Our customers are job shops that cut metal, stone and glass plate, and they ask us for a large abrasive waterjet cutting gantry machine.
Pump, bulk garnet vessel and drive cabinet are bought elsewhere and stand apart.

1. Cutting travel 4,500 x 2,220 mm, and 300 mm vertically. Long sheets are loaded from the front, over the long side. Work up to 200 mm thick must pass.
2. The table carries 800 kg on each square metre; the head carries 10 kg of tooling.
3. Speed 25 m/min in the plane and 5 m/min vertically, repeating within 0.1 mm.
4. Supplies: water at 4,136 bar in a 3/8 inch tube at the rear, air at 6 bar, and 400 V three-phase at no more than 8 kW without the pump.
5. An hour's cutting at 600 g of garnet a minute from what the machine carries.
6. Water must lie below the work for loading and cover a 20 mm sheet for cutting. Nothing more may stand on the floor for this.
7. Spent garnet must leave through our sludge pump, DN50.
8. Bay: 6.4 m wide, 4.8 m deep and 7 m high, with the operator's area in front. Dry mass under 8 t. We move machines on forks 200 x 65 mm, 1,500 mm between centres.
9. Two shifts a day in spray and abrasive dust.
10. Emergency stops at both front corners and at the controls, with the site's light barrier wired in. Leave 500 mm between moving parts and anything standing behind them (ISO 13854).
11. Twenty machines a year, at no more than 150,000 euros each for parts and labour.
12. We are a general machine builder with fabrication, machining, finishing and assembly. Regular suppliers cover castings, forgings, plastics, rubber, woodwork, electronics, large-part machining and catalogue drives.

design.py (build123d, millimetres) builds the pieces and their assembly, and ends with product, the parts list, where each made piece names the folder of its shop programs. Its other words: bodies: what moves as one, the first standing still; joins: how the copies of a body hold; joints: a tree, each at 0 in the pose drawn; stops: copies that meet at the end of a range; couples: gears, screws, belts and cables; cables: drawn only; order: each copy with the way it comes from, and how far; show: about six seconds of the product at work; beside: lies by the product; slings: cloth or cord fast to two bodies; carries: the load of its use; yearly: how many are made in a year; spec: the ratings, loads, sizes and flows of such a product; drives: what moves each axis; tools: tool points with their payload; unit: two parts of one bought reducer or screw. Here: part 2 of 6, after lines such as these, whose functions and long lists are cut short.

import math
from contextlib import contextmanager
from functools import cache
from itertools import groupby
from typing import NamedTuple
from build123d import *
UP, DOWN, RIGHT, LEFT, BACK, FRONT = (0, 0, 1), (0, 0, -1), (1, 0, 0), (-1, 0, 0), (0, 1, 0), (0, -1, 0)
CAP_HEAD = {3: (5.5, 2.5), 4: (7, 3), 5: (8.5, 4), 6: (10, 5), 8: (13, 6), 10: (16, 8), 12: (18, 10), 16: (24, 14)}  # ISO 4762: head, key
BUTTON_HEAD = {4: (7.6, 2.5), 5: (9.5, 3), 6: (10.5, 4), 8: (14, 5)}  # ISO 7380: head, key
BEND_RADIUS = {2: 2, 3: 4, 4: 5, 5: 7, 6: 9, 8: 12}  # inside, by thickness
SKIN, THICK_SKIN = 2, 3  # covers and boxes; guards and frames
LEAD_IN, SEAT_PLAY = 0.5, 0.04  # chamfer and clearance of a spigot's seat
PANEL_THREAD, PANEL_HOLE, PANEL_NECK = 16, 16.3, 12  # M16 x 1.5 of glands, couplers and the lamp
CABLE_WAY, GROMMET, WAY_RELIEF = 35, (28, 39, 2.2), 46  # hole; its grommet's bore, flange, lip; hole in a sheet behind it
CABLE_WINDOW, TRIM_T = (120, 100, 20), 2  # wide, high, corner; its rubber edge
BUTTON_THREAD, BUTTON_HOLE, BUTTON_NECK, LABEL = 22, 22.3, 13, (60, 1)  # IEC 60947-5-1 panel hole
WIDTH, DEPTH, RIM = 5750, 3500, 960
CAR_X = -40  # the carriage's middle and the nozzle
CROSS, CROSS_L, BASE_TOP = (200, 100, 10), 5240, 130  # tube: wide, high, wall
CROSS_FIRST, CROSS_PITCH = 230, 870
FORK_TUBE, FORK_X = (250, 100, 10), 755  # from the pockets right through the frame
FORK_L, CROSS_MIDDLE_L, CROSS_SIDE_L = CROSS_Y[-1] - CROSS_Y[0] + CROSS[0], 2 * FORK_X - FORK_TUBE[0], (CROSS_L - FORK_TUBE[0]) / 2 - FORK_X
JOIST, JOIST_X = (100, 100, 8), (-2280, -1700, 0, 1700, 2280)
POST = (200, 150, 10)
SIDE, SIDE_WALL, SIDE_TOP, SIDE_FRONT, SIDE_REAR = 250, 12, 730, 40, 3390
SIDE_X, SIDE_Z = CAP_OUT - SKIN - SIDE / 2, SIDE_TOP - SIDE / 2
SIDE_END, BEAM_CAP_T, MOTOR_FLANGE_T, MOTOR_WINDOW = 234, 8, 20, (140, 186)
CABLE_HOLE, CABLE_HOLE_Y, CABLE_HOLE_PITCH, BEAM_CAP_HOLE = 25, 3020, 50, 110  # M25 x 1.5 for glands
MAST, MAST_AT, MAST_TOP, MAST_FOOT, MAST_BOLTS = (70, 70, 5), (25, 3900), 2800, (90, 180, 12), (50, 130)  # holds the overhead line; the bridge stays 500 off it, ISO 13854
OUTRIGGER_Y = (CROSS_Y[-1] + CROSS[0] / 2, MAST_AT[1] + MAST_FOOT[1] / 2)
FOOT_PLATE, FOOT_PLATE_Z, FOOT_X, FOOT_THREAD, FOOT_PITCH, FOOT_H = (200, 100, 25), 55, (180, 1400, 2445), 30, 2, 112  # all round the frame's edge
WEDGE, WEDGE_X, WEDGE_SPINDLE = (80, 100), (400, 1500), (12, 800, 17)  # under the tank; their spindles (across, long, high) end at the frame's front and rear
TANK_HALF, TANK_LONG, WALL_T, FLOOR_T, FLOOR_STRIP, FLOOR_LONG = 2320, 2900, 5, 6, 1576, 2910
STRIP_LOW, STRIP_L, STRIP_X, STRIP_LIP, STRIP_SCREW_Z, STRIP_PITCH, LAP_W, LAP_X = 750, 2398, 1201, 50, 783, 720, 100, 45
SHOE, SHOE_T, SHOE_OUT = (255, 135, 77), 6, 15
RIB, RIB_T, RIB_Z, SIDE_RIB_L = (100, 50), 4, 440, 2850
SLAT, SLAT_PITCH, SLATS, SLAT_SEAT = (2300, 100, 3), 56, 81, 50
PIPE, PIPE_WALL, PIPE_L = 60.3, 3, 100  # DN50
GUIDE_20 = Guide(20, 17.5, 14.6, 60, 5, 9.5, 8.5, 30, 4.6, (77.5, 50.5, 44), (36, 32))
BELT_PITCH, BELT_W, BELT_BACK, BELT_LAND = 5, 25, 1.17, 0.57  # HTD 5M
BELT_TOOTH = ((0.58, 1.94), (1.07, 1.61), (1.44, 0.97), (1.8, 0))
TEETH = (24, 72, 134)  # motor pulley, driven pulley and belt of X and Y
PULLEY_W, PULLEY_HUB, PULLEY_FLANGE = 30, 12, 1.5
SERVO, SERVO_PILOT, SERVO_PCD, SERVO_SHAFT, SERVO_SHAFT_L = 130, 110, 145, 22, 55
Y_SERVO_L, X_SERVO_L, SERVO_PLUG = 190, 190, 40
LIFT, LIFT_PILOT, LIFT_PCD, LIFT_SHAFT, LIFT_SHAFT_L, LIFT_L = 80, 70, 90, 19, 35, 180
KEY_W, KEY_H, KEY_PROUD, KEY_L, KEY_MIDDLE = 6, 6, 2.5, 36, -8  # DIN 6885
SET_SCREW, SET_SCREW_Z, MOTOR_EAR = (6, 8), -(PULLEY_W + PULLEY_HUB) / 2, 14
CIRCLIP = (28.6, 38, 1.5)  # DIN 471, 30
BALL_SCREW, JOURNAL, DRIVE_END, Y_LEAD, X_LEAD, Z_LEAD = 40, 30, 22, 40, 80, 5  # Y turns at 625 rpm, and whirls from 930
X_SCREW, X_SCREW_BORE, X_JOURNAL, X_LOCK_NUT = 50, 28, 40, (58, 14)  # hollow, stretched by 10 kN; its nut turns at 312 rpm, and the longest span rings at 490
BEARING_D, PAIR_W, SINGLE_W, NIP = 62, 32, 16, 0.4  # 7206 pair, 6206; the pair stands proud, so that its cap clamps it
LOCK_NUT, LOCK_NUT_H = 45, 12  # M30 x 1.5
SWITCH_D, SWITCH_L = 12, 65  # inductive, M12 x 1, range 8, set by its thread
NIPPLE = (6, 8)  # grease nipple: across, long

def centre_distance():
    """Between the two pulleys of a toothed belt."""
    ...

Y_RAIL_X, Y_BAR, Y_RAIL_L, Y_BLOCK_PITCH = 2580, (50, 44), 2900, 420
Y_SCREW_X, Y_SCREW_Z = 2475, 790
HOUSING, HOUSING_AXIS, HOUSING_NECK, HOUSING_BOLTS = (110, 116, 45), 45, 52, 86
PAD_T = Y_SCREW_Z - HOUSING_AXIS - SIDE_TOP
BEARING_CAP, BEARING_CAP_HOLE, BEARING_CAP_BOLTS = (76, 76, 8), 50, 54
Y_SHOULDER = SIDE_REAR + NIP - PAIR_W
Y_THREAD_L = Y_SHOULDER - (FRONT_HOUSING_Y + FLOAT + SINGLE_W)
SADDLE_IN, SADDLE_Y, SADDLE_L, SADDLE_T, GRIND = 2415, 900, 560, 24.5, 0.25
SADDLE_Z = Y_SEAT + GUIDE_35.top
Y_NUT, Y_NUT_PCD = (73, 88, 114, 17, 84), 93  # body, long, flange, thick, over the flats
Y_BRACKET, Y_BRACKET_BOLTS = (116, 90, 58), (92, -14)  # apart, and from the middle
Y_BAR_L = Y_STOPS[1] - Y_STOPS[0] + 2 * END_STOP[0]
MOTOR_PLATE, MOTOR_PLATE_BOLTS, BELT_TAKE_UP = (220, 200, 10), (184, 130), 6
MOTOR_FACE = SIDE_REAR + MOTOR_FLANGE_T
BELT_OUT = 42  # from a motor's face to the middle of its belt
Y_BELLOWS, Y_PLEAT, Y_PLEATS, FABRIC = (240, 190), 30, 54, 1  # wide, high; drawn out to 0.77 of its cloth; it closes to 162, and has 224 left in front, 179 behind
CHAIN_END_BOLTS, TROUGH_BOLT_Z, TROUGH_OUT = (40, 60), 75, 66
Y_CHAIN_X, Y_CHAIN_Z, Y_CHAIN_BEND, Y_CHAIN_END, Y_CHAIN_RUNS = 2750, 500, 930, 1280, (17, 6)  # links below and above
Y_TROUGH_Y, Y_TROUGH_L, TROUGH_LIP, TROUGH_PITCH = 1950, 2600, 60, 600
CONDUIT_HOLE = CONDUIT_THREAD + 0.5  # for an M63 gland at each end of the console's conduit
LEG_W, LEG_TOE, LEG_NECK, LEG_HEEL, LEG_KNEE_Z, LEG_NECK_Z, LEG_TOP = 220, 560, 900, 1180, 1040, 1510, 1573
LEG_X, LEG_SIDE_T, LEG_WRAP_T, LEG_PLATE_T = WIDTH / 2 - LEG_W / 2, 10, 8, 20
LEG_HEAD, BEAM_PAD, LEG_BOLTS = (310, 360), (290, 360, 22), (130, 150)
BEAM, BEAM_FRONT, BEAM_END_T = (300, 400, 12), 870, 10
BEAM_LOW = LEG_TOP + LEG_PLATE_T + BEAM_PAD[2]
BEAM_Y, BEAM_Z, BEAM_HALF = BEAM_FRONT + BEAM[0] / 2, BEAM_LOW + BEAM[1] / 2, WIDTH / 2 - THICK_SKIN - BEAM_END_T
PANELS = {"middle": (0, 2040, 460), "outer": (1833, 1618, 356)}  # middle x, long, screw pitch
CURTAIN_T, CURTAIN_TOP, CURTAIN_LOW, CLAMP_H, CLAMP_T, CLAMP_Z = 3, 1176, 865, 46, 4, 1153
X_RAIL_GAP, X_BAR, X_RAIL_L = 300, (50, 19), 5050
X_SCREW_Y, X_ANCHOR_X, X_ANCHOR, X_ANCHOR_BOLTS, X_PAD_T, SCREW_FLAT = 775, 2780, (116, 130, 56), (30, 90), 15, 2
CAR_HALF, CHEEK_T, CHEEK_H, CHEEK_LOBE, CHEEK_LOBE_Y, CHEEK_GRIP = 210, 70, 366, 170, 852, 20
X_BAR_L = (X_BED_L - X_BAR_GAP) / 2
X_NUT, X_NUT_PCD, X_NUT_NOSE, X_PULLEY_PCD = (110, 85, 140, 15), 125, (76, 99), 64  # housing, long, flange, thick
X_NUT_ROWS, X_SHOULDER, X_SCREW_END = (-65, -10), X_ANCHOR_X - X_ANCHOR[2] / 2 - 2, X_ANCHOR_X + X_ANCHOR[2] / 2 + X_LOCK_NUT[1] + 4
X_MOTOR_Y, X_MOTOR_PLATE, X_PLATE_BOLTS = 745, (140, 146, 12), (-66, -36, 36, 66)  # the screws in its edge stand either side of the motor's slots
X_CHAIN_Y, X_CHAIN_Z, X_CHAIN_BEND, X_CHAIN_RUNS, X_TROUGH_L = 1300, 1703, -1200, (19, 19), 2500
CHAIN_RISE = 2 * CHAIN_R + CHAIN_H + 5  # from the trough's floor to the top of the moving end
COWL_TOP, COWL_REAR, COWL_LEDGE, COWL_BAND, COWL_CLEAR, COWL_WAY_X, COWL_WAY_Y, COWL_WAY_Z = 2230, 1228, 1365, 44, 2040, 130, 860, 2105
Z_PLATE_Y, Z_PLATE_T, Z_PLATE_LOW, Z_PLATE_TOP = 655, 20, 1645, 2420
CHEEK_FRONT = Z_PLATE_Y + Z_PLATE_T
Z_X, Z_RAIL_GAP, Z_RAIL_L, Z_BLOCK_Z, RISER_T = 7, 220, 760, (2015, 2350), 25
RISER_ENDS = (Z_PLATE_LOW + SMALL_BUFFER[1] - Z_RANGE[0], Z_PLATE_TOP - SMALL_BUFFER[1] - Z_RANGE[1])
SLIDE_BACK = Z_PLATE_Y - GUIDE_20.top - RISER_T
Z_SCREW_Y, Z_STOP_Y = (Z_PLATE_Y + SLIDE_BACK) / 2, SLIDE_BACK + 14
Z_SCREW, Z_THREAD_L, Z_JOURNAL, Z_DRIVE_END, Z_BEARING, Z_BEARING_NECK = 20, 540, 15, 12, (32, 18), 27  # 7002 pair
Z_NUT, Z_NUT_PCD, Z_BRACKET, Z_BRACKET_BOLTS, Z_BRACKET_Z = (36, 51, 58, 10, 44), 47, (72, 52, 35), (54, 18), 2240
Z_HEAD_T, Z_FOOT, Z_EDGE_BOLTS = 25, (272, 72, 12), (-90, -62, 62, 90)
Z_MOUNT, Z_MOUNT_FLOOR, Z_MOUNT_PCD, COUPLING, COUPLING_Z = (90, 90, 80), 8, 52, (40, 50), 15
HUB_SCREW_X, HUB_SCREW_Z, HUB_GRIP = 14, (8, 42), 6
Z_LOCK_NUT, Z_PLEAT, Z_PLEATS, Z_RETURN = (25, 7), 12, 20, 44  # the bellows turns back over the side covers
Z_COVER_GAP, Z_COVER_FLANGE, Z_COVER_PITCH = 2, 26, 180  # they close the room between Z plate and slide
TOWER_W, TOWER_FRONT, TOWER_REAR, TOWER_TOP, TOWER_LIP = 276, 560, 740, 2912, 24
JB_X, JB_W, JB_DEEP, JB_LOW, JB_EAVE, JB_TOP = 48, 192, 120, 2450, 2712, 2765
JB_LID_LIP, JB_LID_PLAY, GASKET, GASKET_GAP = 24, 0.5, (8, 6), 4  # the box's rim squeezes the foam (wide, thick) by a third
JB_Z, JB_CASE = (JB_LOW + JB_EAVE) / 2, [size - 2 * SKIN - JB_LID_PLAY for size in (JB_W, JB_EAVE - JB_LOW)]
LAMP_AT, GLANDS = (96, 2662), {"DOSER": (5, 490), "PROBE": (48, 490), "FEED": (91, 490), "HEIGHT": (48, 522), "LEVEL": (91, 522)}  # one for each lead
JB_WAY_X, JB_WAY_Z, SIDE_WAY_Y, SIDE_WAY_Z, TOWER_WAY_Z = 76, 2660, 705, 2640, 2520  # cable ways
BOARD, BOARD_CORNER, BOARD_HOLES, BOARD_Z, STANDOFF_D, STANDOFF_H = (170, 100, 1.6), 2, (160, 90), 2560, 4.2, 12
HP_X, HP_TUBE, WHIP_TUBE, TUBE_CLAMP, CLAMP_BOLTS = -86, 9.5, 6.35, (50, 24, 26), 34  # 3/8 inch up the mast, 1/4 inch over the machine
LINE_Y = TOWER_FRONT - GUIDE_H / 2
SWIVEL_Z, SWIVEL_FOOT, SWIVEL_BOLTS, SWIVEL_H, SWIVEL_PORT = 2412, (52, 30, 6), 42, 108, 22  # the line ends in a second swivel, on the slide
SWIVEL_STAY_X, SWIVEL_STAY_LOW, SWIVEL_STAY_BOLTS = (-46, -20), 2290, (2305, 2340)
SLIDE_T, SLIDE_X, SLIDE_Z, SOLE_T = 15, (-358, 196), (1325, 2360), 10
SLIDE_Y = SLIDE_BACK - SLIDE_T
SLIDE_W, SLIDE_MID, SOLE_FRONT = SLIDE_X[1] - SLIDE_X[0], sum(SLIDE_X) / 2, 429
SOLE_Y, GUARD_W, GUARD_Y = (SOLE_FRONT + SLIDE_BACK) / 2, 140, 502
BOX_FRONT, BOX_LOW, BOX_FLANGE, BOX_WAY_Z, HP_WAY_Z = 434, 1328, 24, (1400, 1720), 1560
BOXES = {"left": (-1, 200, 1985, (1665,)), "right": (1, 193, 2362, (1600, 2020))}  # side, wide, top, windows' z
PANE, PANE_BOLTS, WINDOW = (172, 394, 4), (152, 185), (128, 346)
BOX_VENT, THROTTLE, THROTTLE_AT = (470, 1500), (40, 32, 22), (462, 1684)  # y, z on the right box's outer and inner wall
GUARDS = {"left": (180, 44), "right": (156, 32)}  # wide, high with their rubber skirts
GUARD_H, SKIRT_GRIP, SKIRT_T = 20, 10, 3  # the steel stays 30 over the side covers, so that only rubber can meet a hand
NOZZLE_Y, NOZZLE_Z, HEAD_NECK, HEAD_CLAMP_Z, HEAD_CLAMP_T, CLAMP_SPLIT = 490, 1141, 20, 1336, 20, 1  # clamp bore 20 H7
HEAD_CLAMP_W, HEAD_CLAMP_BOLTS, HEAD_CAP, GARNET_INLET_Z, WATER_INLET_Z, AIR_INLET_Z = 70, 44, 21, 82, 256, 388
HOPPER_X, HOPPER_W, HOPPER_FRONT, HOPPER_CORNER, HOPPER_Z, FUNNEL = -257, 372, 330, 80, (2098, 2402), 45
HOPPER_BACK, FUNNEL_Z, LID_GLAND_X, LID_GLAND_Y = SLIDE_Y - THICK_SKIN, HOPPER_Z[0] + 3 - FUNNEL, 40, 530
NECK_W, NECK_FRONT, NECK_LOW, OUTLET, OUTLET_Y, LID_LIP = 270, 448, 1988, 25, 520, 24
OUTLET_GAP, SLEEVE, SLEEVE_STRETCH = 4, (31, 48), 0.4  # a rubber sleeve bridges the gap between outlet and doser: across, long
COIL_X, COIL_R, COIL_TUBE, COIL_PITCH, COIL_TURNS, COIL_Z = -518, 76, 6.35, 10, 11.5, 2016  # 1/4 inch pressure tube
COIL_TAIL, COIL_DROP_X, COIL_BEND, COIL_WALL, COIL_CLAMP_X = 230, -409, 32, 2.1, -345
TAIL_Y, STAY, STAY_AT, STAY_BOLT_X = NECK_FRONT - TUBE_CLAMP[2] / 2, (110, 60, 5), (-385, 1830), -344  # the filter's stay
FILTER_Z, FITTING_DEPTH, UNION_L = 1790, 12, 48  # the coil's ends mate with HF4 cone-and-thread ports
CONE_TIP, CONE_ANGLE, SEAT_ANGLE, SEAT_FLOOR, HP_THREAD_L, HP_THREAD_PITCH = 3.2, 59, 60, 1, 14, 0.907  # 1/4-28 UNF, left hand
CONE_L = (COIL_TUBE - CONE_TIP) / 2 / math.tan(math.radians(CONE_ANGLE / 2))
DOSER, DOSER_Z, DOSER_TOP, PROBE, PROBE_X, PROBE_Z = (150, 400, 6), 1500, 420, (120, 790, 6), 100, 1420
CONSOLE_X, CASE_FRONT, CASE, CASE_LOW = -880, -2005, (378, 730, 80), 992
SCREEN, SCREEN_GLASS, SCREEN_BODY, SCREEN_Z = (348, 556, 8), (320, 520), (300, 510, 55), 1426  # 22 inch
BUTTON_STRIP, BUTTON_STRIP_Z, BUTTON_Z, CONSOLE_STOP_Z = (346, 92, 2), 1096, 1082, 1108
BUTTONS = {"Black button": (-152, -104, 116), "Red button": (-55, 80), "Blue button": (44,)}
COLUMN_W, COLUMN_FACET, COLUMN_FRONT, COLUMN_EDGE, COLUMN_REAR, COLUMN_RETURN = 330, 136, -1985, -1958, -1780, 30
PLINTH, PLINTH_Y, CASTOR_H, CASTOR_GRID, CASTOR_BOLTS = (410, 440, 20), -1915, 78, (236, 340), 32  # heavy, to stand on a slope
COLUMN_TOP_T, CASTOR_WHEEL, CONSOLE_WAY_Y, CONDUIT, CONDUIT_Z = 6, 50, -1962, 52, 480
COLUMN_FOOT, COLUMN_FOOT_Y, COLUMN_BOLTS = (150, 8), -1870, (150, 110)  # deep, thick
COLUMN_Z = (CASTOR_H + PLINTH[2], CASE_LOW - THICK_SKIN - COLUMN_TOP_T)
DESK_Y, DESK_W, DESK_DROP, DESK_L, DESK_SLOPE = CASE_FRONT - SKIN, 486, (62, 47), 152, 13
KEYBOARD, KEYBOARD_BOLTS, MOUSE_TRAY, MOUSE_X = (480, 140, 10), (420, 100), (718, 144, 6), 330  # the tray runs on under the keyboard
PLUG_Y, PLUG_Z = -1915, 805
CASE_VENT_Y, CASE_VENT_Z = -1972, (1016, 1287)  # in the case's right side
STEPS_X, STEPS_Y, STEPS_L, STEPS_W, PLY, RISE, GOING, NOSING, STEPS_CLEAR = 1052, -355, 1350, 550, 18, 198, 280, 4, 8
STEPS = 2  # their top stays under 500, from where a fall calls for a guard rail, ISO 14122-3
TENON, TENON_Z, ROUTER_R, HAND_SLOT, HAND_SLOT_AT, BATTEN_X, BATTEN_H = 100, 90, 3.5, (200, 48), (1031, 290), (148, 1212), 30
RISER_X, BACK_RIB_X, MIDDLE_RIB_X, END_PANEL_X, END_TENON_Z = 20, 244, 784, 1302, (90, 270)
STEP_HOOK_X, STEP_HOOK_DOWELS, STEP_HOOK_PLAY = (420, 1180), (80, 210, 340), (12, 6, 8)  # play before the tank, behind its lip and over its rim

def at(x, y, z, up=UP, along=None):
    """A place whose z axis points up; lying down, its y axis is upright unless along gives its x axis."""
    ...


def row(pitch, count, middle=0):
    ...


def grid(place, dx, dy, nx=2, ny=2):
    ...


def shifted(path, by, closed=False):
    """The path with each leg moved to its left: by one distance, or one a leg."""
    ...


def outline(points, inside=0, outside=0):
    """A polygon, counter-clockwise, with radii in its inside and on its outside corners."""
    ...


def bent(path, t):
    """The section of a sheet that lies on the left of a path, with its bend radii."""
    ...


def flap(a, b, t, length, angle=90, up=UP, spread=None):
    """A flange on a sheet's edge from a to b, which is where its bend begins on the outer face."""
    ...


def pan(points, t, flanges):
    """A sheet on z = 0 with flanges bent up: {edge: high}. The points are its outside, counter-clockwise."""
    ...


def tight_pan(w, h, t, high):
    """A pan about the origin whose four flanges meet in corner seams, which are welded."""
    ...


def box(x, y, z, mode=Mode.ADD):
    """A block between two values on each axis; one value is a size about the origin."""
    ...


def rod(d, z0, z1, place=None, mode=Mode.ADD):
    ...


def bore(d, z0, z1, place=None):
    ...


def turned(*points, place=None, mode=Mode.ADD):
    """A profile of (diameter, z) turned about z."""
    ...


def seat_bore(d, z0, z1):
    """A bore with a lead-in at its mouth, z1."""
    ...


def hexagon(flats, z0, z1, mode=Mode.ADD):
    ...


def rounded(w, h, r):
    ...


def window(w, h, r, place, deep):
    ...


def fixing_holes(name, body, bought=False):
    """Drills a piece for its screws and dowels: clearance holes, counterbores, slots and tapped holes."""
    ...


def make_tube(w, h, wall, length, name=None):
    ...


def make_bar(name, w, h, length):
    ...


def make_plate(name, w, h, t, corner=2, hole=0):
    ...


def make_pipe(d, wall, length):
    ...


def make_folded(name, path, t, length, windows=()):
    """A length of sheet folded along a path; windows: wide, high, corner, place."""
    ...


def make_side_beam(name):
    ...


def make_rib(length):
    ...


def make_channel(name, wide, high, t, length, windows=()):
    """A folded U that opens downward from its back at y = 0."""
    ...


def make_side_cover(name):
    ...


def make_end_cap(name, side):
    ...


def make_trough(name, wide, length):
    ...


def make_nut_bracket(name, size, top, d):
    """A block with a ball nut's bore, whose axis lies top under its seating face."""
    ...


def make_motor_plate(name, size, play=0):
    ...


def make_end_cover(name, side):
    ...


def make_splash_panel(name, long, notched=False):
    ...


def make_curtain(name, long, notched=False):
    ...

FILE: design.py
def make_carriage_frame():
    front, low = Z_PLATE_Y + 3, BEAM_LOW + 2
    points = [(front, low), (front + COWL_BAND, low), (front + COWL_BAND, COWL_CLEAR), (COWL_REAR - COWL_BAND, COWL_CLEAR)]
    points += [(COWL_REAR - COWL_BAND, X_CHAIN_Z + CHAIN_RISE), (COWL_REAR, X_CHAIN_Z + CHAIN_RISE), (COWL_REAR, COWL_TOP), (front, COWL_TOP)]
    with BuildPart() as frame:
        extrude(outline([(y - X_SCREW_Y, z - BEAM_Z) for y, z in points], 10, 2), amount=THICK_SKIN / 2, both=True)
        fixing_holes("Carriage frame", frame)
    return frame.part


def make_cowl():
    rear, high = COWL_REAR - THICK_SKIN, COWL_TOP - THICK_SKIN - X_CHAIN_Z - CHAIN_RISE
    places = (at(COWL_WAY_Y - rear, high, 0, BACK, UP), at(0, COWL_WAY_Z - X_CHAIN_Z - CHAIN_RISE, COWL_WAY_X, RIGHT, UP), at(X_CHAIN_Y - rear, 0, COWL_WAY_X, BACK, UP))
    ways = [(*CABLE_WINDOW, place) for place in places]
    return make_folded("Cowl", [(CHEEK_FRONT - rear, high), (0, high), (0, 0), (COWL_LEDGE - rear, 0)], THICK_SKIN, 2 * CAR_HALF, ways)


def make_z_head():
    with BuildPart() as head:
        extrude(Pos(0, (TOWER_FRONT + TOWER_REAR) / 2 - Z_SCREW_Y) * rounded(TOWER_W - 2 * SKIN, TOWER_REAR - TOWER_FRONT - 2 * SKIN, 3), amount=-Z_HEAD_T)
        Hole(Z_BEARING_NECK / 2)
        seat_bore(Z_BEARING[0], -Z_BEARING[1], 0)
        fixing_holes("Z head", head)
    return head.part


def make_motor_mount():
    wide, deep, high = Z_MOUNT
    with BuildPart() as mount:
        extrude(rounded(wide, deep, 6), amount=high)
        Hole(Z_BEARING_NECK / 2)
        seat_bore(LIFT_PILOT + SEAT_PLAY, Z_MOUNT_FLOOR, high)
        for z in HUB_SCREW_Z:  # ways to the coupling's screws
            bore(12, 0, deep, at(HUB_SCREW_X, 0, COUPLING_Z + z, FRONT))
        fixing_holes("Motor mount", mount)
    return mount.part


def make_tower():
    half, deep = TOWER_W / 2, TOWER_REAR - TOWER_FRONT - SKIN
    with BuildPart() as tower:
        extrude(bent([(-half, deep), (-half, 0), (half, 0), (half, deep)], SKIN), amount=TOWER_TOP - Z_PLATE_TOP - 2 * SKIN)
        bore(WAY_RELIEF, -SKIN, 0, at(JB_WAY_X - Z_X, 0, JB_WAY_Z - Z_PLATE_TOP, FRONT))
        for s in (-1, 1):  # leads of the valves and the feeder
            bore(CABLE_WAY, -SKIN, 0, at(s * half, SIDE_WAY_Y - TOWER_FRONT, SIDE_WAY_Z - Z_PLATE_TOP, (s, 0, 0)))
        fixing_holes("Tower", tower)
    return tower.part


def make_tower_lid():
    deep, high = TOWER_REAR - TOWER_FRONT + SKIN, TOWER_TOP - Z_PLATE_TOP
    return make_folded("Tower lid", [(0, -high), (0, 0), (-deep, 0), (-deep, -TOWER_LIP)], SKIN, TOWER_W, [(*CABLE_WINDOW, at(0, TOWER_WAY_Z - TOWER_TOP, 0, RIGHT, UP))])


def make_junction_box():
    with BuildPart() as case:
        tight_pan(*JB_CASE, SKIN, JB_DEEP - SKIN - GASKET_GAP)
        bore(CABLE_HOLE + 0.3, 0, SKIN, Pos(JB_WAY_X - JB_X, JB_WAY_Z - JB_Z))
        for x, y in GLANDS.values():
            bore(PANEL_HOLE, -SKIN, 0, at(x - JB_X, -JB_CASE[1] / 2, TOWER_FRONT - y, FRONT))
        for place in grid(Pos(0, BOARD_Z - JB_Z), *BOARD_HOLES):
            bore(STANDOFF_D, 0, SKIN, place)
        fixing_holes("Junction box", case)
    return case.part


def make_junction_lid():
    with BuildPart() as lid:
        tight_pan(JB_W, JB_EAVE - JB_LOW, SKIN, JB_LID_LIP)
        bore(PANEL_HOLE, 0, SKIN, Pos(JB_X - LAMP_AT[0], LAMP_AT[1] - JB_Z))
        fixing_holes("Junction lid", lid)
    return lid.part


def make_junction_roof():
    high = JB_TOP - JB_EAVE
    return make_folded("Junction roof", [(-JB_DEEP, 1), (0, high), (0, high + 30)], SKIN, JB_W)


def make_angle_bracket(name, face, flange, high):
    return make_folded(name, [(0, flange), (0, 0), (face, 0)], THICK_SKIN, high)


def make_carriage_board():
    with BuildPart() as board:
        extrude(rounded(*BOARD[:2], BOARD_CORNER), amount=BOARD[2])
        with GridLocations(*BOARD_HOLES, 2, 2):
            Hole(1.6)
    return board.part


# ======== Made pieces: slide


def make_sole():
    with BuildPart() as sole:
        extrude(rounded(SLIDE_W + 2 * SKIN, SLIDE_BACK - SOLE_FRONT, 3), amount=SOLE_T)
        for x, y, d in ((CAR_X, NOZZLE_Y, 64), (PROBE_X, OUTLET_Y, 24)):
            bore(d, 0, SOLE_T, Pos(x - SLIDE_MID, y - SOLE_Y))
        fixing_holes("Sole", sole)
    return sole.part


def make_guard(hand):
    probe = [(24, 24, 11, at(OUTLET_Y - GUARD_Y, 0, PROBE_X - box_middle(hand), BACK, RIGHT))] if hand == "right" else []
    return make_channel(f"Guard {hand}", GUARD_W, GUARD_H, SKIN, GUARDS[hand][0], probe)


def box_middle(hand):
    side, wide, *_ = BOXES[hand]
    return SLIDE_X[side > 0] + side * (SKIN - wide / 2)


def make_head_box(hand):
    side, wide, top, windows = BOXES[hand]
    half, deep, high = wide / 2, SLIDE_Y - BOX_FRONT - SKIN, top - BOX_LOW - 2 * SKIN
    with BuildPart() as case:
        extrude(bent([(-half - BOX_FLANGE, deep), (-half, deep), (-half, 0), (half, 0), (half, SLIDE_BACK - BOX_FRONT)], SKIN), amount=high)
        box((-half - BOX_FLANGE, -half + SKIN), (deep - 6, deep + SKIN), (0, 30), Mode.SUBTRACT)  # clears the head's clamp
        flap((5 - half, 0, high), (half - 5, 0, high), SKIN, deep, up=BACK)
        for z in windows:
            window(*WINDOW, 4, at(0, 0, z - BOX_LOW, FRONT), SKIN)
        for z in BOX_WAY_Z:  # hoses and leads leave toward the head
            bore(CABLE_WAY, -SKIN, 0, at(-half, OUTLET_Y - BOX_FRONT, z - BOX_LOW, LEFT))
        if side > 0:
            bore(PANEL_HOLE, -SKIN, 0, at(half, BOX_VENT[0] - BOX_FRONT, BOX_VENT[1] - BOX_LOW, RIGHT))
        else:
            bore(CABLE_WAY, -SKIN, 0, at(half, OUTLET_Y - BOX_FRONT, HP_WAY_Z - BOX_LOW, RIGHT))
            window(CABLE_WAY, 2 * (SLIDE_Y - OUTLET_Y) + CABLE_WAY, CABLE_WAY / 2 - 1, Pos(box_middle(hand) - HOPPER_X, SLIDE_Y - BOX_FRONT, high + SKIN), 2 * SKIN)  # for the hopper's outlet
            mirror(about=Plane.YZ, mode=Mode.REPLACE)
        fixing_holes(f"Head box {hand}", case)
    return case.part


def make_clamp_half(name, deep):
    with BuildPart() as clamp:
        with BuildSketch():
            with Locations((0, (deep + CLAMP_SPLIT / 2) / 2)):
                RectangleRounded(HEAD_CLAMP_W, deep - CLAMP_SPLIT / 2, 2)
            Circle(HEAD_NECK / 2, mode=Mode.SUBTRACT)
        extrude(amount=HEAD_CLAMP_T / 2, both=True)
        fixing_holes(name, clamp)
    return clamp.part


def hopper_plan():
    half, deep = HOPPER_W / 2, HOPPER_BACK - HOPPER_FRONT
    left = [(-half, 0), (-half, HOPPER_CORNER - deep), (HOPPER_CORNER - half, -deep)]
    return left + [(-x, y) for x, y in left[::-1]]


def make_hopper_shell():
    with BuildPart() as shell:
        extrude(bent(hopper_plan(), SKIN), amount=HOPPER_Z[1] - HOPPER_Z[0])
    return shell.part


def make_hopper_funnel():
    setback = (BEND_RADIUS[SKIN] + SKIN) * math.tan(math.radians(22.5))
    floor = [Vector(p) for p in shifted(hopper_plan(), SKIN + FUNNEL + setback)]
    spread = (FUNNEL + setback) * math.tan(math.radians(22.5))
    with BuildPart() as funnel:
        extrude(outline([(p.X, p.Y) for p in floor]), amount=SKIN)
        for k, (a, b) in enumerate(zip(floor, floor[1:])):
            relief = (b - a).normalized() * (SKIN / 2)
            flap(a + relief * (k > 0), b - relief * (k < 4), SKIN, FUNNEL * math.sqrt(2), 45, spread=(spread * (k > 0), spread * (k < 4)))
        bore(OUTLET - 2 * SKIN, 0, SKIN, Pos(0, OUTLET_Y - HOPPER_BACK))
    return funnel.part


def make_hopper_neck():
    half, deep = NECK_W / 2, HOPPER_BACK - NECK_FRONT
    with BuildPart() as neck:
        extrude(bent([(-half, 0), (-half, -deep), (half, -deep), (half, 0)], SKIN), amount=FUNNEL_Z - NECK_LOW)
        fixing_holes("Hopper neck", neck)
    return neck.part


def make_hopper_back():
    half, neck, high = HOPPER_W / 2, NECK_W / 2 + 4, HOPPER_Z[1] - HOPPER_Z[0]
    low, knee = NECK_LOW - HOPPER_Z[0], FUNNEL_Z - HOPPER_Z[0] - 4
    points = [(-neck, low), (neck, low), (neck, knee), (half + BOX_FLANGE, knee), (half + BOX_FLANGE, high - 50), (half, high - 50), (half, high), (-half, high), (-half, -2), (-neck, knee)]
    with BuildPart() as back:
        extrude(outline(points), amount=THICK_SKIN)
        fixing_holes("Hopper back", back)
    return back.part


def make_hopper_lid():
    rim = [(x, -y) for x, y in shifted(hopper_plan(), -2 * SKIN - 0.5)][::-1]
    rim[0], rim[-1] = (rim[0][0], -THICK_SKIN), (rim[-1][0], -THICK_SKIN)
    with BuildPart() as lid:
        pan(rim, SKIN, dict.fromkeys(range(5), LID_LIP))
        bore(PANEL_HOLE, 0, SKIN, Pos(LID_GLAND_X, HOPPER_BACK - LID_GLAND_Y))
    return lid.part


def make_swivel_stay():
    """It reaches from the slide's face over the hopper's lid."""
    front, (left, right) = LINE_Y - SWIVEL_FOOT[1] / 2 - 3 - SLIDE_Y, (x - HP_X for x in SWIVEL_STAY_X)
    with BuildPart() as stay:
        extrude(Plane.XY.offset(right) * bent([(0, SWIVEL_STAY_LOW - SWIVEL_Z), (0, 0), (front, 0)], RIB_T), amount=-right - SWIVEL_FOOT[0] / 2 - 4)
        box((-14, 0), 2 * (SWIVEL_Z - SWIVEL_STAY_LOW), (-SWIVEL_FOOT[0], left), Mode.SUBTRACT)
        fixing_holes("Swivel stay", stay)
    return stay.part


def make_pressure_coil():
    """Of cold-drawn tube that is sold for 4136 bar, coned at both ends; it lets the head be squared."""
    drop, reach, low = COIL_PITCH * COIL_TURNS, COIL_DROP_X - COIL_X, FILTER_Z - FITTING_DEPTH - COIL_Z
    half_turn = Rot(0, 0, 90) * Pos(0, 0, -COIL_PITCH / 2) * Edge.make_helix(COIL_PITCH, COIL_PITCH / 2, COIL_R)
    tail = Plane((COIL_TAIL, -COIL_R, 0), z_dir=RIGHT)
    with BuildPart() as coil:
        with BuildLine() as path:
            Line(tail.origin, (0, -COIL_R, 0))
            add([Pos(0, 0, -k * COIL_PITCH / 2) * Rot(0, 0, 180 * k) * half_turn for k in range(round(2 * COIL_TURNS))])
            FilletPolyline((0, COIL_R, -drop), (reach, COIL_R, -drop), (reach, COIL_R, low), radius=COIL_BEND)
        for r, mode in ((COIL_TUBE / 2, Mode.ADD), (COIL_TUBE / 2 - COIL_WALL, Mode.SUBTRACT)):
            sweep(Face(Wire.make_circle(r, tail)), path.wire(), is_frenet=True, mode=mode)
        for tip in (at(COIL_TAIL, -COIL_R, 0, LEFT), at(reach, COIL_R, low)):
            wide = 2 * COIL_TUBE - CONE_TIP
            turned((CONE_TIP, -1), (wide, -1), (wide, 2 * CONE_L), (CONE_TIP, 0), place=tip, mode=Mode.SUBTRACT)
    return coil.part


# ======== Made pieces: console and steps


def button_holes(z, t, side=1):
    """For the buttons of the console, in a sheet whose y = 0 lies at height z."""
    for x, height in [(0, CONSOLE_STOP_Z)] + [(x, BUTTON_Z) for xs in BUTTONS.values() for x in xs]:
        bore(BUTTON_HOLE, 0, t, Pos(side * x, height - z))


def make_console_case():
    wide, high, deep = CASE
    with BuildPart() as case:
        pan([(-wide / 2, 0), (wide / 2, 0), (wide / 2, high), (-wide / 2, high)], THICK_SKIN, dict.fromkeys(range(4), deep))
        window(SCREEN_BODY[0] + 2, SCREEN_BODY[1] + 2, 4, Pos(0, SCREEN_Z - CASE_LOW), THICK_SKIN)
        bore(CABLE_WAY, -THICK_SKIN, 0, at(0, 0, CONSOLE_WAY_Y - CASE_FRONT, FRONT))
        for z in CASE_VENT_Z:
            bore(PANEL_HOLE, -THICK_SKIN, 0, at(-wide / 2, z - CASE_LOW, CASE_VENT_Y - CASE_FRONT, LEFT))
        button_holes(CASE_LOW, THICK_SKIN, -1)
        fixing_holes("Console case", case)
    return case.part


def make_console_back():
    return make_channel("Console back", CASE[0] - 2 * THICK_SKIN, 26, SKIN, CASE[1] - 3 * THICK_SKIN)


def make_button_strip():
    with BuildPart() as strip:
        extrude(rounded(*BUTTON_STRIP[:2], 5), amount=BUTTON_STRIP[2])
        button_holes(BUTTON_STRIP_Z, BUTTON_STRIP[2])
    return strip.part


def make_column():
    half, edge, deep = COLUMN_W / 2, COLUMN_EDGE - COLUMN_FRONT, COLUMN_REAR - COLUMN_FRONT
    left = [(COLUMN_RETURN - half, deep), (-half, deep), (-half, edge), (-COLUMN_FACET / 2, 0)]
    with BuildPart() as column:
        extrude(bent(left + [(-x, y) for x, y in left[::-1]], SKIN), amount=COLUMN_Z[1] - COLUMN_Z[0])
        for s in (-1, 1):
            bore(24, -SKIN, 0, at(s * half, PLUG_Y - COLUMN_FRONT, PLUG_Z - COLUMN_Z[0], (s, 0, 0)))
        fixing_holes("Column", column)
    return column.part


def make_column_top():
    with BuildPart() as top:
        extrude(rounded(COLUMN_W + 10, COLUMN_REAR - COLUMN_FRONT + 10, 4), amount=COLUMN_TOP_T)
        bore(WAY_RELIEF, 0, COLUMN_TOP_T, Pos(0, CONSOLE_WAY_Y - (COLUMN_FRONT + COLUMN_REAR) / 2))
        fixing_holes("Column top", top)
    return top.part


def make_column_foot():
    return make_plate("Column foot", COLUMN_W - 2 * SKIN, COLUMN_FOOT[0], COLUMN_FOOT[1], 2, 100)


def make_column_door():
    high = COLUMN_Z[1] - COLUMN_Z[0] - 10
    with BuildPart() as door:
        extrude(rounded(COLUMN_W - 10, high, 4), amount=SKIN)
        bore(CONDUIT_HOLE, 0, SKIN, Pos(0, CONDUIT_Z - sum(COLUMN_Z) / 2))
        fixing_holes("Column door", door)
    return door.part


def make_desk():
    knee, slope = Vector(-DESK_DROP[0], -DESK_DROP[1]), math.radians(DESK_SLOPE)
    edge = knee - Vector(math.cos(slope), math.sin(slope)) * DESK_L
    rear, narrow, wide = CASE_FRONT + CASE[2] - DESK_Y, CASE[0] / 2, DESK_W / 2
    with BuildPart() as desk:
        extrude(bent([(edge.X, edge.Y), (knee.X, knee.Y), (0, 0), (rear, 0)], THICK_SKIN), amount=wide, both=True)
        steep = Plane((0, 0, 0), knee, Vector(0, 0, 1).cross(knee))
        for s in (-1, 1):  # narrows to the case's width
            box((-5, rear), (-10, 10), (s * narrow, s * wide), Mode.SUBTRACT)
            corner = [(-8, s * narrow), (16, s * narrow), (knee.length - 8, s * wide), (-8, s * wide)]
            extrude(steep * outline(corner[::s]), amount=8, both=True, mode=Mode.SUBTRACT)
        bore(WAY_RELIEF, -THICK_SKIN, THICK_SKIN, at(CONSOLE_WAY_Y - DESK_Y, 0, 0, BACK))
        fixing_holes("Desk", desk)
    return desk.part


def step_ribs():
    """x and height of the foot of each rib between the sides of the steps; the last is the top riser."""
    return [(MIDDLE_RIB_X, (STEPS - 1) * RISE)] + [(k * GOING + x, k * RISE) for k in range(STEPS) for x in (BACK_RIB_X, RISER_X)]


def make_step_side():
    stairs = [p for k in range(STEPS - 1, -1, -1) for p in ((STEPS_L if k == STEPS - 1 else (k + 1) * GOING, (k + 1) * RISE - PLY), (k * GOING, (k + 1) * RISE - PLY))]
    notch = PLY / 2 + ROUTER_R + 0.5
    feet = [p for x in BATTEN_X for p in ((x - notch, STEPS_CLEAR), (x - notch, BATTEN_H), (x + notch, BATTEN_H), (x + notch, STEPS_CLEAR))]
    with BuildPart() as side:
        with BuildSketch():
            add(outline([(0, STEPS_CLEAR), *feet, (STEPS_L, STEPS_CLEAR), *stairs], ROUTER_R))
            with Locations(*[(x, z + TENON_Z) for x, z in step_ribs()], *[(END_PANEL_X, z) for z in END_TENON_Z]):
                RectangleRounded(PLY + 0.2, TENON + 4 * ROUTER_R, ROUTER_R, mode=Mode.SUBTRACT)
            with Locations(HAND_SLOT_AT):
                SlotOverall(*HAND_SLOT, mode=Mode.SUBTRACT)
        extrude(amount=PLY / 2, both=True)
        fixing_holes("Step side", side)
    return side.part


def make_cross_panel(name, top, tenons, hand_hole=False):
    inner, outer = STEPS_W / 2 - PLY, STEPS_W / 2
    tabs = [p for z in tenons for p in ((inner, z - TENON / 2), (outer, z - TENON / 2), (outer, z + TENON / 2), (inner, z + TENON / 2))]
    right = [(inner, STEPS_CLEAR), *tabs, (inner, top - PLY)]
    with BuildPart() as rib:
        extrude(outline(right + [(-x, z) for x, z in right[::-1]], ROUTER_R), amount=PLY / 2, both=True)
        if hand_hole:
            window(280, 104, 40, Pos(0, TENON_Z + 6), PLY)
        fixing_holes(name, rib)
    return rib.part


def make_step_hook():
    """It stands on edge against the steps, reaches over the tank's rim and drops behind the splash strip's lip."""
    before, past_lip, over = STEP_HOOK_PLAY
    face, low, inner, arm = STEPS_Y + STEPS_W / 2, BATTEN_H + 10, STRIP_LIP + past_lip, RIM + over
    points = [(face, low), (-before, low), (-before, arm), (inner, arm), (inner, arm - 26), (inner + 14, arm - 26), (inner + 14, arm + PLY), (face, arm + PLY)]
    with BuildPart() as hook:
        extrude(outline(points, ROUTER_R, 4), amount=PLY / 2, both=True)
        fixing_holes("Step hook", hook)
    return hook.part


# ======== Made pieces: sizes of the shapes above


def make_cross_member():
    return make_tube(*CROSS, CROSS_SIDE_L, "Cross member")


def make_cross_middle():
    return make_tube(*CROSS, CROSS_MIDDLE_L)


def make_fork_tube():
    return make_tube(*FORK_TUBE, FORK_L)


def make_joist():
    return make_tube(*JOIST, CROSS_PITCH - CROSS[0])


def make_post():
    return make_tube(*POST, SIDE_TOP - SIDE - BASE_TOP)


def make_side_beam_right():
    return make_side_beam("Side beam right")


def make_side_beam_left():
    return make_side_beam("Side beam left")


def make_outrigger():
    return make_tube(*JOIST, OUTRIGGER_Y[1] - OUTRIGGER_Y[0], "Outrigger")


def make_mast():
    return make_tube(*MAST, MAST_TOP - BASE_TOP - MAST_FOOT[2], "Mast")


def make_mast_foot():
    return make_plate("Mast foot", *MAST_FOOT, 4)


def make_beam_cap():
    return make_plate("Beam cap", SIDE_END, SIDE_END, BEAM_CAP_T, 16, BEAM_CAP_HOLE)


def make_y_rail_bar():
    return make_bar("Y rail bar", Y_BAR_L, *Y_BAR)


def make_bearing_pad():
    return make_plate("Bearing pad", HOUSING[0], HOUSING[2], PAD_T)


def make_foot_plate():
    return make_plate("Foot plate", *FOOT_PLATE, 2, FOOT_THREAD)

def make_wedge_plate():
    return make_plate("Wedge plate", *FOOT_PLATE)


def make_floor_middle():
    return make_bar("Floor middle", FLOOR_STRIP, FLOOR_LONG, FLOOR_T)


def make_floor_side():
    return make_bar("Floor side", FLOOR_STRIP, FLOOR_LONG, FLOOR_T)


def make_fork_pocket():
    return make_channel(None, SHOE[0], SHOE[2], SHOE_T, SHOE[1])


def make_long_rib():
    return make_rib(2 * TANK_HALF)


def make_side_rib():
    return make_rib(SIDE_RIB_L)


def make_pipe_stub():
    return make_pipe(PIPE, PIPE_WALL, PIPE_L)


def make_slat():
    return make_bar("Slat", *SLAT)


def make_side_cover_right():
    return make_side_cover("Side cover right")


def make_side_cover_left():
    return make_side_cover("Side cover left")


def make_end_cap_right():
    return make_end_cap("End cap right", 1)


def make_end_cap_left():
    return make_end_cap("End cap left", -1)


def make_y_trough():
    return make_trough("Y trough", Y_CHAIN_X + TROUGH_OUT - SIDE_X - SIDE / 2, Y_TROUGH_L)


def make_bearing_cap():
    return make_plate("Bearing cap", *BEARING_CAP, 6, BEARING_CAP_HOLE)


def make_y_nut_bracket():
    return make_nut_bracket("Y nut bracket", Y_BRACKET, SADDLE_Z - Y_SCREW_Z, Y_NUT[0])


def make_y_motor_plate():
    return make_motor_plate("Y motor plate", MOTOR_PLATE)


def make_saddle():
    return make_plate("Saddle", WIDTH / 2 - SADDLE_IN, SADDLE_L, SADDLE_T, 4)


def make_leg_foot():
    return make_plate("Leg foot", LEG_W, LEG_HEEL - LEG_TOE, LEG_PLATE_T)


def make_leg_head():
    return make_bar("Leg head", *LEG_HEAD[::-1], LEG_PLATE_T)


def make_beam_pad():
    return make_bar("Beam pad", BEAM_PAD[1], BEAM_PAD[0], BEAM_PAD[2])


def make_beam_end():
    return make_plate("Beam end", BEAM[0] - BEAM[2], BEAM[1] - BEAM[2], BEAM_END_T, 18)


def make_x_rail_bar():
    return make_bar("X rail bar", X_BAR_L, *X_BAR)


def make_anchor_pad():
    return make_plate("Anchor pad", X_ANCHOR[2], X_ANCHOR[1], X_PAD_T)


def make_end_cover_right():
    return make_end_cover("End cover right", 1)


def make_end_cover_left():
    return make_end_cover("End cover left", -1)


def make_splash_panel_middle():
    return make_splash_panel("Splash panel middle", PANELS["middle"][1])


def make_splash_panel_outer():
    return make_splash_panel("Splash panel outer", PANELS["outer"][1], notched=True)


def make_curtain_middle():
    return make_curtain("Curtain middle", PANELS["middle"][1])


def make_curtain_outer():
    return make_curtain("Curtain outer", PANELS["outer"][1], notched=True)


def make_clamp_strip_middle():
    return make_plate("Clamp strip middle", PANELS["middle"][1], CLAMP_H, CLAMP_T)


def make_clamp_strip_outer():
    return make_plate("Clamp strip outer", PANELS["outer"][1], CLAMP_H, CLAMP_T)


def make_x_trough():
    return make_trough("X trough", X_CHAIN_Y + TROUGH_OUT - BEAM_FRONT - BEAM[0], X_TROUGH_L)


def make_z_plate():
    return make_plate("Z plate", 2 * CAR_HALF, Z_PLATE_TOP - Z_PLATE_LOW, Z_PLATE_T)


def make_x_motor_plate():
    return make_motor_plate("X motor plate", X_MOTOR_PLATE, BELT_TAKE_UP)


def make_z_foot():
    return make_plate("Z foot", *Z_FOOT)


def make_z_cover():
    return make_folded("Z cover", [(0, Z_PLATE_Y - SLIDE_BACK - Z_COVER_GAP), (0, 0), (Z_COVER_FLANGE, 0)], SKIN, Z_PLATE_TOP - Z_PLATE_LOW - 1)


def make_z_nut_bracket():
    return make_nut_bracket("Z nut bracket", Z_BRACKET, Z_SCREW_Y - SLIDE_BACK, Z_NUT[0])


def make_riser():
    return make_plate("Riser", GUIDE_20.block[2], RISER_ENDS[1] - RISER_ENDS[0], RISER_T)


def make_slide():
    return make_plate("Slide", SLIDE_W, SLIDE_Z[1] - SLIDE_Z[0], SLIDE_T)


def make_head_clamp():
    return make_clamp_half("Head clamp", SLIDE_Y - NOZZLE_Y)


def make_head_cap():
    return make_clamp_half("Head cap", HEAD_CAP)


def make_guard_left():
    return make_guard("left")


def make_guard_right():
    return make_guard("right")


def make_head_box_left():
    return make_head_box("left")


def make_head_box_right():
    return make_head_box("right")


def make_pane():
    return make_plate("Pane", *PANE, 4)


def make_hopper_outlet():
    return make_pipe(OUTLET, SKIN, FUNNEL_Z - DOSER_Z - DOSER_TOP - OUTLET_GAP)


def make_lower_meter_bracket():
    return make_angle_bracket("Lower meter bracket", 110, 70, 80)


def make_upper_meter_bracket():
    return make_angle_bracket("Upper meter bracket", 165, 110, 80)


def make_filter_stay():
    return make_plate("Filter stay", *STAY, 4)


def make_plinth():
    return make_plate("Plinth", *PLINTH, 30)


def make_mouse_tray():
    return make_plate("Mouse tray", *MOUSE_TRAY, 24)


def make_step_rib():
    return make_cross_panel("Step rib", RISE, (TENON_Z,))


def make_top_riser():
    return make_cross_panel("Top riser", RISE, (TENON_Z,), hand_hole=True)


def make_end_panel():
    return make_cross_panel("End panel", STEPS * RISE, END_TENON_Z)


def make_tread():
    return make_plate("Tread", GOING, STEPS_W, PLY, 4)


def make_top_tread():
    return make_plate("Top tread", STEPS_L - (STEPS - 1) * GOING + NOSING, STEPS_W, PLY, 4)


def make_batten():
    return make_bar("Batten", STEPS_W + 20, BATTEN_H, PLY)


# ======== Bought parts, to their catalogue sizes


@cache
def make_screw(d, length, button=False):
    head, key = (BUTTON_HEAD if button else CAP_HEAD)[d]
    high = 0.55 * d if button else d
    crown = [(head, 0.15 * high), (0.9 * head, 0.4 * high), (0.5 * head, high)] if button else [(head, 0.9 * high), (head - 0.2 * d, high)]
    with BuildPart() as screw:
        turned((0, -length), (d - 1, -length), (d, 0.5 - length), (d, 0), (head, 0), *crown, (0, high))
        hexagon(key, 0.45 * high, high, Mode.SUBTRACT)
    return screw.part


def make_set_screw(d, length):
    with BuildPart() as screw:
        turned((0, -length), (0.7 * d, -length), (d, 0.15 * d - length), (d, 0), (0, 0))
        hexagon(d / 2, -length / 3, 0, Mode.SUBTRACT)
    return screw.part


def make_nut(d, flats, high):
    with BuildPart() as nut:
        hexagon(flats, 0, high)
        Hole(d / 2)
    return nut.part


def make_dowel(d, length):
    with BuildPart() as dowel:
        turned((0, 0), (d - 1, 0), (d, 1), (d, length - 1), (d - 1, length), (0, length))
    return dowel.part


def make_foot():
    with BuildPart() as foot:
        turned((0, 0), (100, 0), (100, 8), (46, 20), (FOOT_THREAD, 20), (FOOT_THREAD, FOOT_H), (0, FOOT_H))
        hexagon(36, 20, 38)
    return foot.part


def make_wedge():
    """Its three wedges are drawn as one block"""
    d, long, high = WEDGE_SPINDLE
    end = WEDGE[1] / 2 + long
    with BuildPart() as wedge:
        extrude(rounded(*WEDGE, 4), amount=FOOT_PLATE_Z)
        rod(d, 0, end, at(0, 0, high, FRONT))
        with BuildSketch(Plane(at(0, -end, high, FRONT))):
            RegularPolygon(17 / 2, 6, major_radius=False)
        extrude(amount=20)
        fixing_holes("Levelling wedge", wedge, bought=True)
    return wedge.part


def guide_section(g, play=0):
    w, n, h = g.width / 2 + play, g.waist / 2 + play, g.height
    right = [(w, -play), (w, 0.45 * h), (n, 0.58 * h), (n, 0.68 * h), (w, 0.8 * h), (w, 0.95 * h + play), (w - 0.05 * h, h + play)]
    return Plane.YZ * outline(right + [(-y, z) for y, z in right[::-1]])


def rail_holes(g, length):
    return row(g.pitch, int((length - 2 * g.head) // g.pitch) + 1)


def make_rail(g, length):
    with BuildPart() as rail:
        extrude(guide_section(g), amount=length / 2, both=True)
        with Locations(*[(x, 0, g.height) for x in rail_holes(g, length)]):
            CounterBoreHole(g.thread / 2 + 0.5, g.head / 2, g.sink, g.height)
    return rail.part


def make_block(name, g):
    long, steel, wide = g.block
    with BuildPart() as block:
        box(steel, wide, (g.gap, g.top))
        box(long, wide - 2, (g.gap, g.top - 2))  # end caps with scrapers and lubricant reservoirs
        rod(NIPPLE[0], 0, long / 2 + NIPPLE[1], at(0, 0, g.top - NIPPLE[0], RIGHT))
        extrude(guide_section(g, 0.05), amount=long / 2, both=True, mode=Mode.SUBTRACT)
        fixing_holes(name, block, bought=True)
    return block.part


def keyseat(d, z):
    """For the key of a pulley whose belt runs at z."""
    with BuildSketch() as seat:
        SlotOverall(KEY_L, KEY_W, rotation=90)
    extrude(Plane.YZ.offset(d / 2 + KEY_PROUD - KEY_H) * Pos(0, z + KEY_MIDDLE) * seat.sketch, amount=KEY_H, mode=Mode.SUBTRACT)


def make_key():
    with BuildPart() as key:
        with BuildSketch():
            SlotOverall(KEY_L, KEY_W)
        extrude(amount=-KEY_H)
    return key.part


def make_y_screw():
    far, seat = -Y_THREAD_L, -Y_THREAD_L - SINGLE_W
    belt = MOTOR_FACE + BELT_OUT - Y_SHOULDER
    with BuildPart() as screw:
        turned((0, seat - 8), (JOURNAL, seat - 8), (JOURNAL, seat - CIRCLIP[2]), (CIRCLIP[0], seat - CIRCLIP[2]), (CIRCLIP[0], seat), (JOURNAL, seat), (JOURNAL, far), (BALL_SCREW, far),
               (BALL_SCREW, 0), (JOURNAL, 0), (JOURNAL, PAIR_W + LOCK_NUT_H + 2), (DRIVE_END, PAIR_W + LOCK_NUT_H + 2), (DRIVE_END, belt + PULLEY_W / 2 + 2), (0, belt + PULLEY_W / 2 + 2))
        keyseat(DRIVE_END, belt)
    return screw.part


def make_x_screw():
    half = [(X_SCREW, X_SHOULDER), (X_JOURNAL, X_SHOULDER), (X_JOURNAL, X_SCREW_END), (X_SCREW_BORE, X_SCREW_END)]
    with BuildPart() as screw:
        turned(*[(d, -z) for d, z in half[::-1]], *half)
        for s in (-1, 1):  # flats for the set screws
            box((-X_JOURNAL / 2, SCREW_FLAT - X_JOURNAL / 2), X_JOURNAL, (s * (X_ANCHOR_X - 12), s * (X_ANCHOR_X + 12)), Mode.SUBTRACT)
    return screw.part


def make_z_screw():
    nut = Z_BEARING[1] + Z_LOCK_NUT[1] + 2
    with BuildPart() as screw:
        turned((0, -Z_THREAD_L), (Z_SCREW, -Z_THREAD_L), (Z_SCREW, 0), (Z_JOURNAL, 0), (Z_JOURNAL, nut), (Z_DRIVE_END, nut), (Z_DRIVE_END, nut + 26), (0, nut + 26))
    return screw.part


def make_ball_nut(name, size, d):
    body, long, flange, thick, flats = size
    with BuildPart() as nut:
        turned((d + 0.1, thick - long), (body - 1, thick - long), (body, thick - long + 0.5), (body, 0), (flange, 0), (flange, thick), (d + 0.1, thick))
        box(flange, flats, 2 * long, Mode.INTERSECT)
        fixing_holes(name, nut, bought=True)
    return nut.part


def race(d, rows, depth):
    """The parting between two rings of a bearing, upward, with a ridge for each row of balls."""
    return [p for z in rows for p in ((d, z - depth), (d + 2 * depth, z), (d, z + depth))]


def make_bearing_ring(d, outside, wide, rows, outer):
    parting, play = round(d + 0.32 * (outside - d), 1), 0.05 * outer
    track = [(parting + play, 0), *race(parting + play, row(wide / rows, rows, wide / 2), (outside - d) / 8), (parting + play, wide)]
    with BuildPart() as bearing:
        turned(*([(outside, 0), (outside, wide), *track[::-1]] if outer else [*track, (d, wide), (d, 0)]))
    return bearing.part


def make_driven_nut():
    nose, reach = X_NUT_NOSE
    with BuildPart() as nut:
        turned((X_SCREW + 0.1, -reach), (nose, -reach), *race(nose, X_NUT_ROWS, 6), (nose, X_NUT[3]), (X_SCREW + 0.1, X_NUT[3]))
        fixing_holes("X nut", nut, bought=True)
    return nut.part


def make_driven_nut_bearing():
    (body, long, flange, thick), inside = X_NUT, X_NUT_NOSE[0] + 0.05
    with BuildPart() as housing:
        turned((inside, -long), (body, -long), (body, 0), (flange, 0), (flange, thick), (inside, thick), *race(inside, X_NUT_ROWS, 6)[::-1])
        fixing_holes("X nut bearing", housing, bought=True)
    return housing.part


def make_lock_nut(d, outside, high):
    with BuildPart() as nut:
        turned((d, 0), (outside - 6, 0), (outside, 2), (outside, high), (d, high))
        with PolarLocations(outside / 2, 4):
            Box(4, 5, 2 * high, mode=Mode.SUBTRACT)
    return nut.part


def make_circlip():
    groove, outside, thick = CIRCLIP
    with BuildPart() as clip:
        turned((groove, 0), (outside, 0), (outside, thick), (groove, thick))
        box((0, outside), 4, 2 * thick, Mode.SUBTRACT)
    return clip.part


def rotor(shaft, long, size):
    """Shaft, magnet core and encoder stub of a servomotor, up to its flange, as (diameter, z)."""
    return [(0, 12 - long), (10, 12 - long), (10, 44 - long), (shaft, 44 - long), (shaft, 62 - long), (0.45 * size, 62 - long), (0.45 * size, -26), (shaft, -26)]


def make_servo(name, size, pilot, shaft, long, plug_side):
    with BuildPart() as motor:
        extrude(rounded(size, size, 6), amount=-MOTOR_EAR)
        corner, half = size * 0.3, size / 2
        quarter = [(half, corner - half), (half, half - corner)]
        extrude(outline([p for k in range(4) for x, y in quarter for p in [((x, y), (-y, x), (-x, -y), (y, -x))[k]]]), amount=24 - long)
        rod(0.8 * size, -long, 24 - long)  # encoder cap
        rod(pilot, 0, 3)
        for z, d in ((-0.45 * long, 28), (42 - long, 22)):  # power and encoder plugs
            rod(d, 0, half + SERVO_PLUG * size / SERVO, at(0, 0, z, plug_side))
        turned(*[(d and d + 0.06, z + (0.03 if z == -26 else -0.03)) for d, z in rotor(shaft, long, size)], (shaft + 0.06, 3), (0, 3), mode=Mode.SUBTRACT)
        fixing_holes(name, motor, bought=True)
    return motor.part


def make_servo_rotor(size, shaft, out, long, keyed=True):
    with BuildPart() as spindle:
        turned(*rotor(shaft, long, size), (shaft, out - 0.5), (shaft - 1, out), (0, out))
        if keyed:
            keyseat(shaft, BELT_OUT)
    return spindle.part


def belt_layout():
    """Pitch radii, the slant of the runs and their length."""
    r1, r2 = (n * BELT_PITCH / math.tau for n in TEETH[:2])
    slant = math.asin((r1 - r2) / centre_distance())
    return r1, r2, slant, centre_distance() * math.cos(slant)


def belt_point(s, h):
    """The point s along the belt, clockwise from the top of the motor's pulley, and h outside its pitch line."""
    (r1, r2, a, run), c = belt_layout(), centre_distance()
    if s < run:
        return (r1 + h) * math.sin(a) + s * math.cos(a), (r1 + h) * math.cos(a) - s * math.sin(a)
    if (s := s - run) < r2 * (math.pi - 2 * a):
        return c + (r2 + h) * math.sin(a + s / r2), (r2 + h) * math.cos(a + s / r2)
    if (s := s - r2 * (math.pi - 2 * a)) < run:
        return c + (r2 + h) * math.sin(a) - s * math.cos(a), -(r2 + h) * math.cos(a) - s * math.sin(a)
    return (r1 + h) * math.sin(a - (s - run) / r1), -(r1 + h) * math.cos(a - (s - run) / r1)


def make_belt():
    (r1, r2, a, run), c = belt_layout(), centre_distance()
    flank = [(u, -BELT_LAND - depth) for u, depth in BELT_TOOTH]
    inside = [belt_point((k + 0.5) * BELT_PITCH + u, h) for k in range(TEETH[2]) for u, h in [(-u, h) for u, h in flank[::-1]] + flank]
    near, far = belt_point(0, BELT_BACK), belt_point(run, BELT_BACK)
    with BuildPart() as belt:
        with BuildLine() as back:
            Line(near, far)
            ThreePointArc(far, (c + r2 + BELT_BACK, 0), (far[0], -far[1]))
            Line((far[0], -far[1]), (near[0], -near[1]))
            ThreePointArc((near[0], -near[1]), (-r1 - BELT_BACK, 0), near)
        extrude(Face(back.wire(), [Wire.make_polygon(inside)]), amount=BELT_W / 2, both=True)
    return belt.part


def make_pulley(driven, shaft, name=None):
    """On a keyed shaft, or, with a name, screwed to the face of the driven nut."""
    r1, r2, a, run = belt_layout()
    tip, half = (r2 if driven else r1) - BELT_LAND, PULLEY_W / 2
    first = -(((BELT_PITCH / 2 - run) % BELT_PITCH) / r2) if driven else BELT_PITCH / 2 / r1
    with BuildSketch() as groove:
        Polygon((0.3, 1.85), (-1.2, 1.5), (-2.16, 0.7), (-2.16, -0.7), (-1.2, -1.5), (0.3, -1.85), align=None)
    with BuildPart() as pulley:
        with BuildSketch():
            Circle(tip)
            with PolarLocations(tip, TEETH[driven], math.degrees(math.pi / 2 - a + first)):
                add(groove.sketch, mode=Mode.SUBTRACT)
        extrude(amount=half - PULLEY_FLANGE, both=True)
        for s in (-1, 1):
            rod(2 * tip + 5, s * half, s * (half - PULLEY_FLANGE))
        if name:
            fixing_holes(name, pulley, bought=True)
        else:
            rod(shaft + 2 * (KEY_PROUD + SET_SCREW[1]), -half - PULLEY_HUB, -half)
            box((0, shaft / 2 + KEY_PROUD + 0.3), KEY_W, 4 * half, Mode.SUBTRACT)
            bore(SET_SCREW[0], 0, shaft + 20, at(0, 0, SET_SCREW_Z, RIGHT))
        Hole(shaft / 2)
    return pulley.part


def make_coupling():
    d, long = COUPLING
    folds = [p for z in row(3, 6, long / 2) for p in ((d - 8, z - 1.5), (d - 1, z))]
    with BuildPart() as coupling:
        turned((Z_DRIVE_END, 0), (d, 0), (d, 16), *folds, (d - 8, long - 16), (d, long - 16), (d, long), (LIFT_SHAFT, long), (LIFT_SHAFT, long / 2), (Z_DRIVE_END, long / 2))
        for z in HUB_SCREW_Z:  # slit hubs
            box((0, d), 1, (z - 8, z + 8), Mode.SUBTRACT)
            turned((0, -d), (4, -d), (4, 0), (4.5, 0), (4.5, HUB_GRIP), (7.6, HUB_GRIP), (7.6, d), (0, d), place=at(HUB_SCREW_X, 0, z, FRONT), mode=Mode.SUBTRACT)
    return coupling.part


def make_buffer(size):
    d, high, thread, stud = size
    with BuildPart() as buffer:
        turned((0, -stud), (thread, -stud), (thread, 0), (d, 0), (d, high - 3), (d - 6, high), (0, high))
    return buffer.part


def make_limit_switch():
    with BuildPart() as switch:
        turned((0, -SWITCH_L), (SWITCH_D - 3, -SWITCH_L), (SWITCH_D - 3, 8 - SWITCH_L), (SWITCH_D, 8 - SWITCH_L), (SWITCH_D, 0), (0, 0))
    return switch.part


def make_bellows(path, depths, length, pleats, cuff=0):
    """Pleated fabric along z. Its crests follow the path; a leg with a negative depth has a valley where its neighbour has a crest."""
    stations = list(enumerate(row((length / 2 - cuff) / pleats, 2 * pleats + 1)))
    folds = []
    for k, z in [(0, -length / 2), *stations, (0, length / 2)] if cuff else stations:
        inset = [abs(d) * ((k + (d < 0)) % 2) for d in depths]
        points = shifted(path, inset) + shifted(path, [d + FABRIC for d in inset])[::-1]
        folds.append(Face(Wire.make_polygon([(x, y, z) for x, y in points])))
    with BuildPart() as bellows:
        loft(folds, ruled=True, clean=False)
    return bellows.part
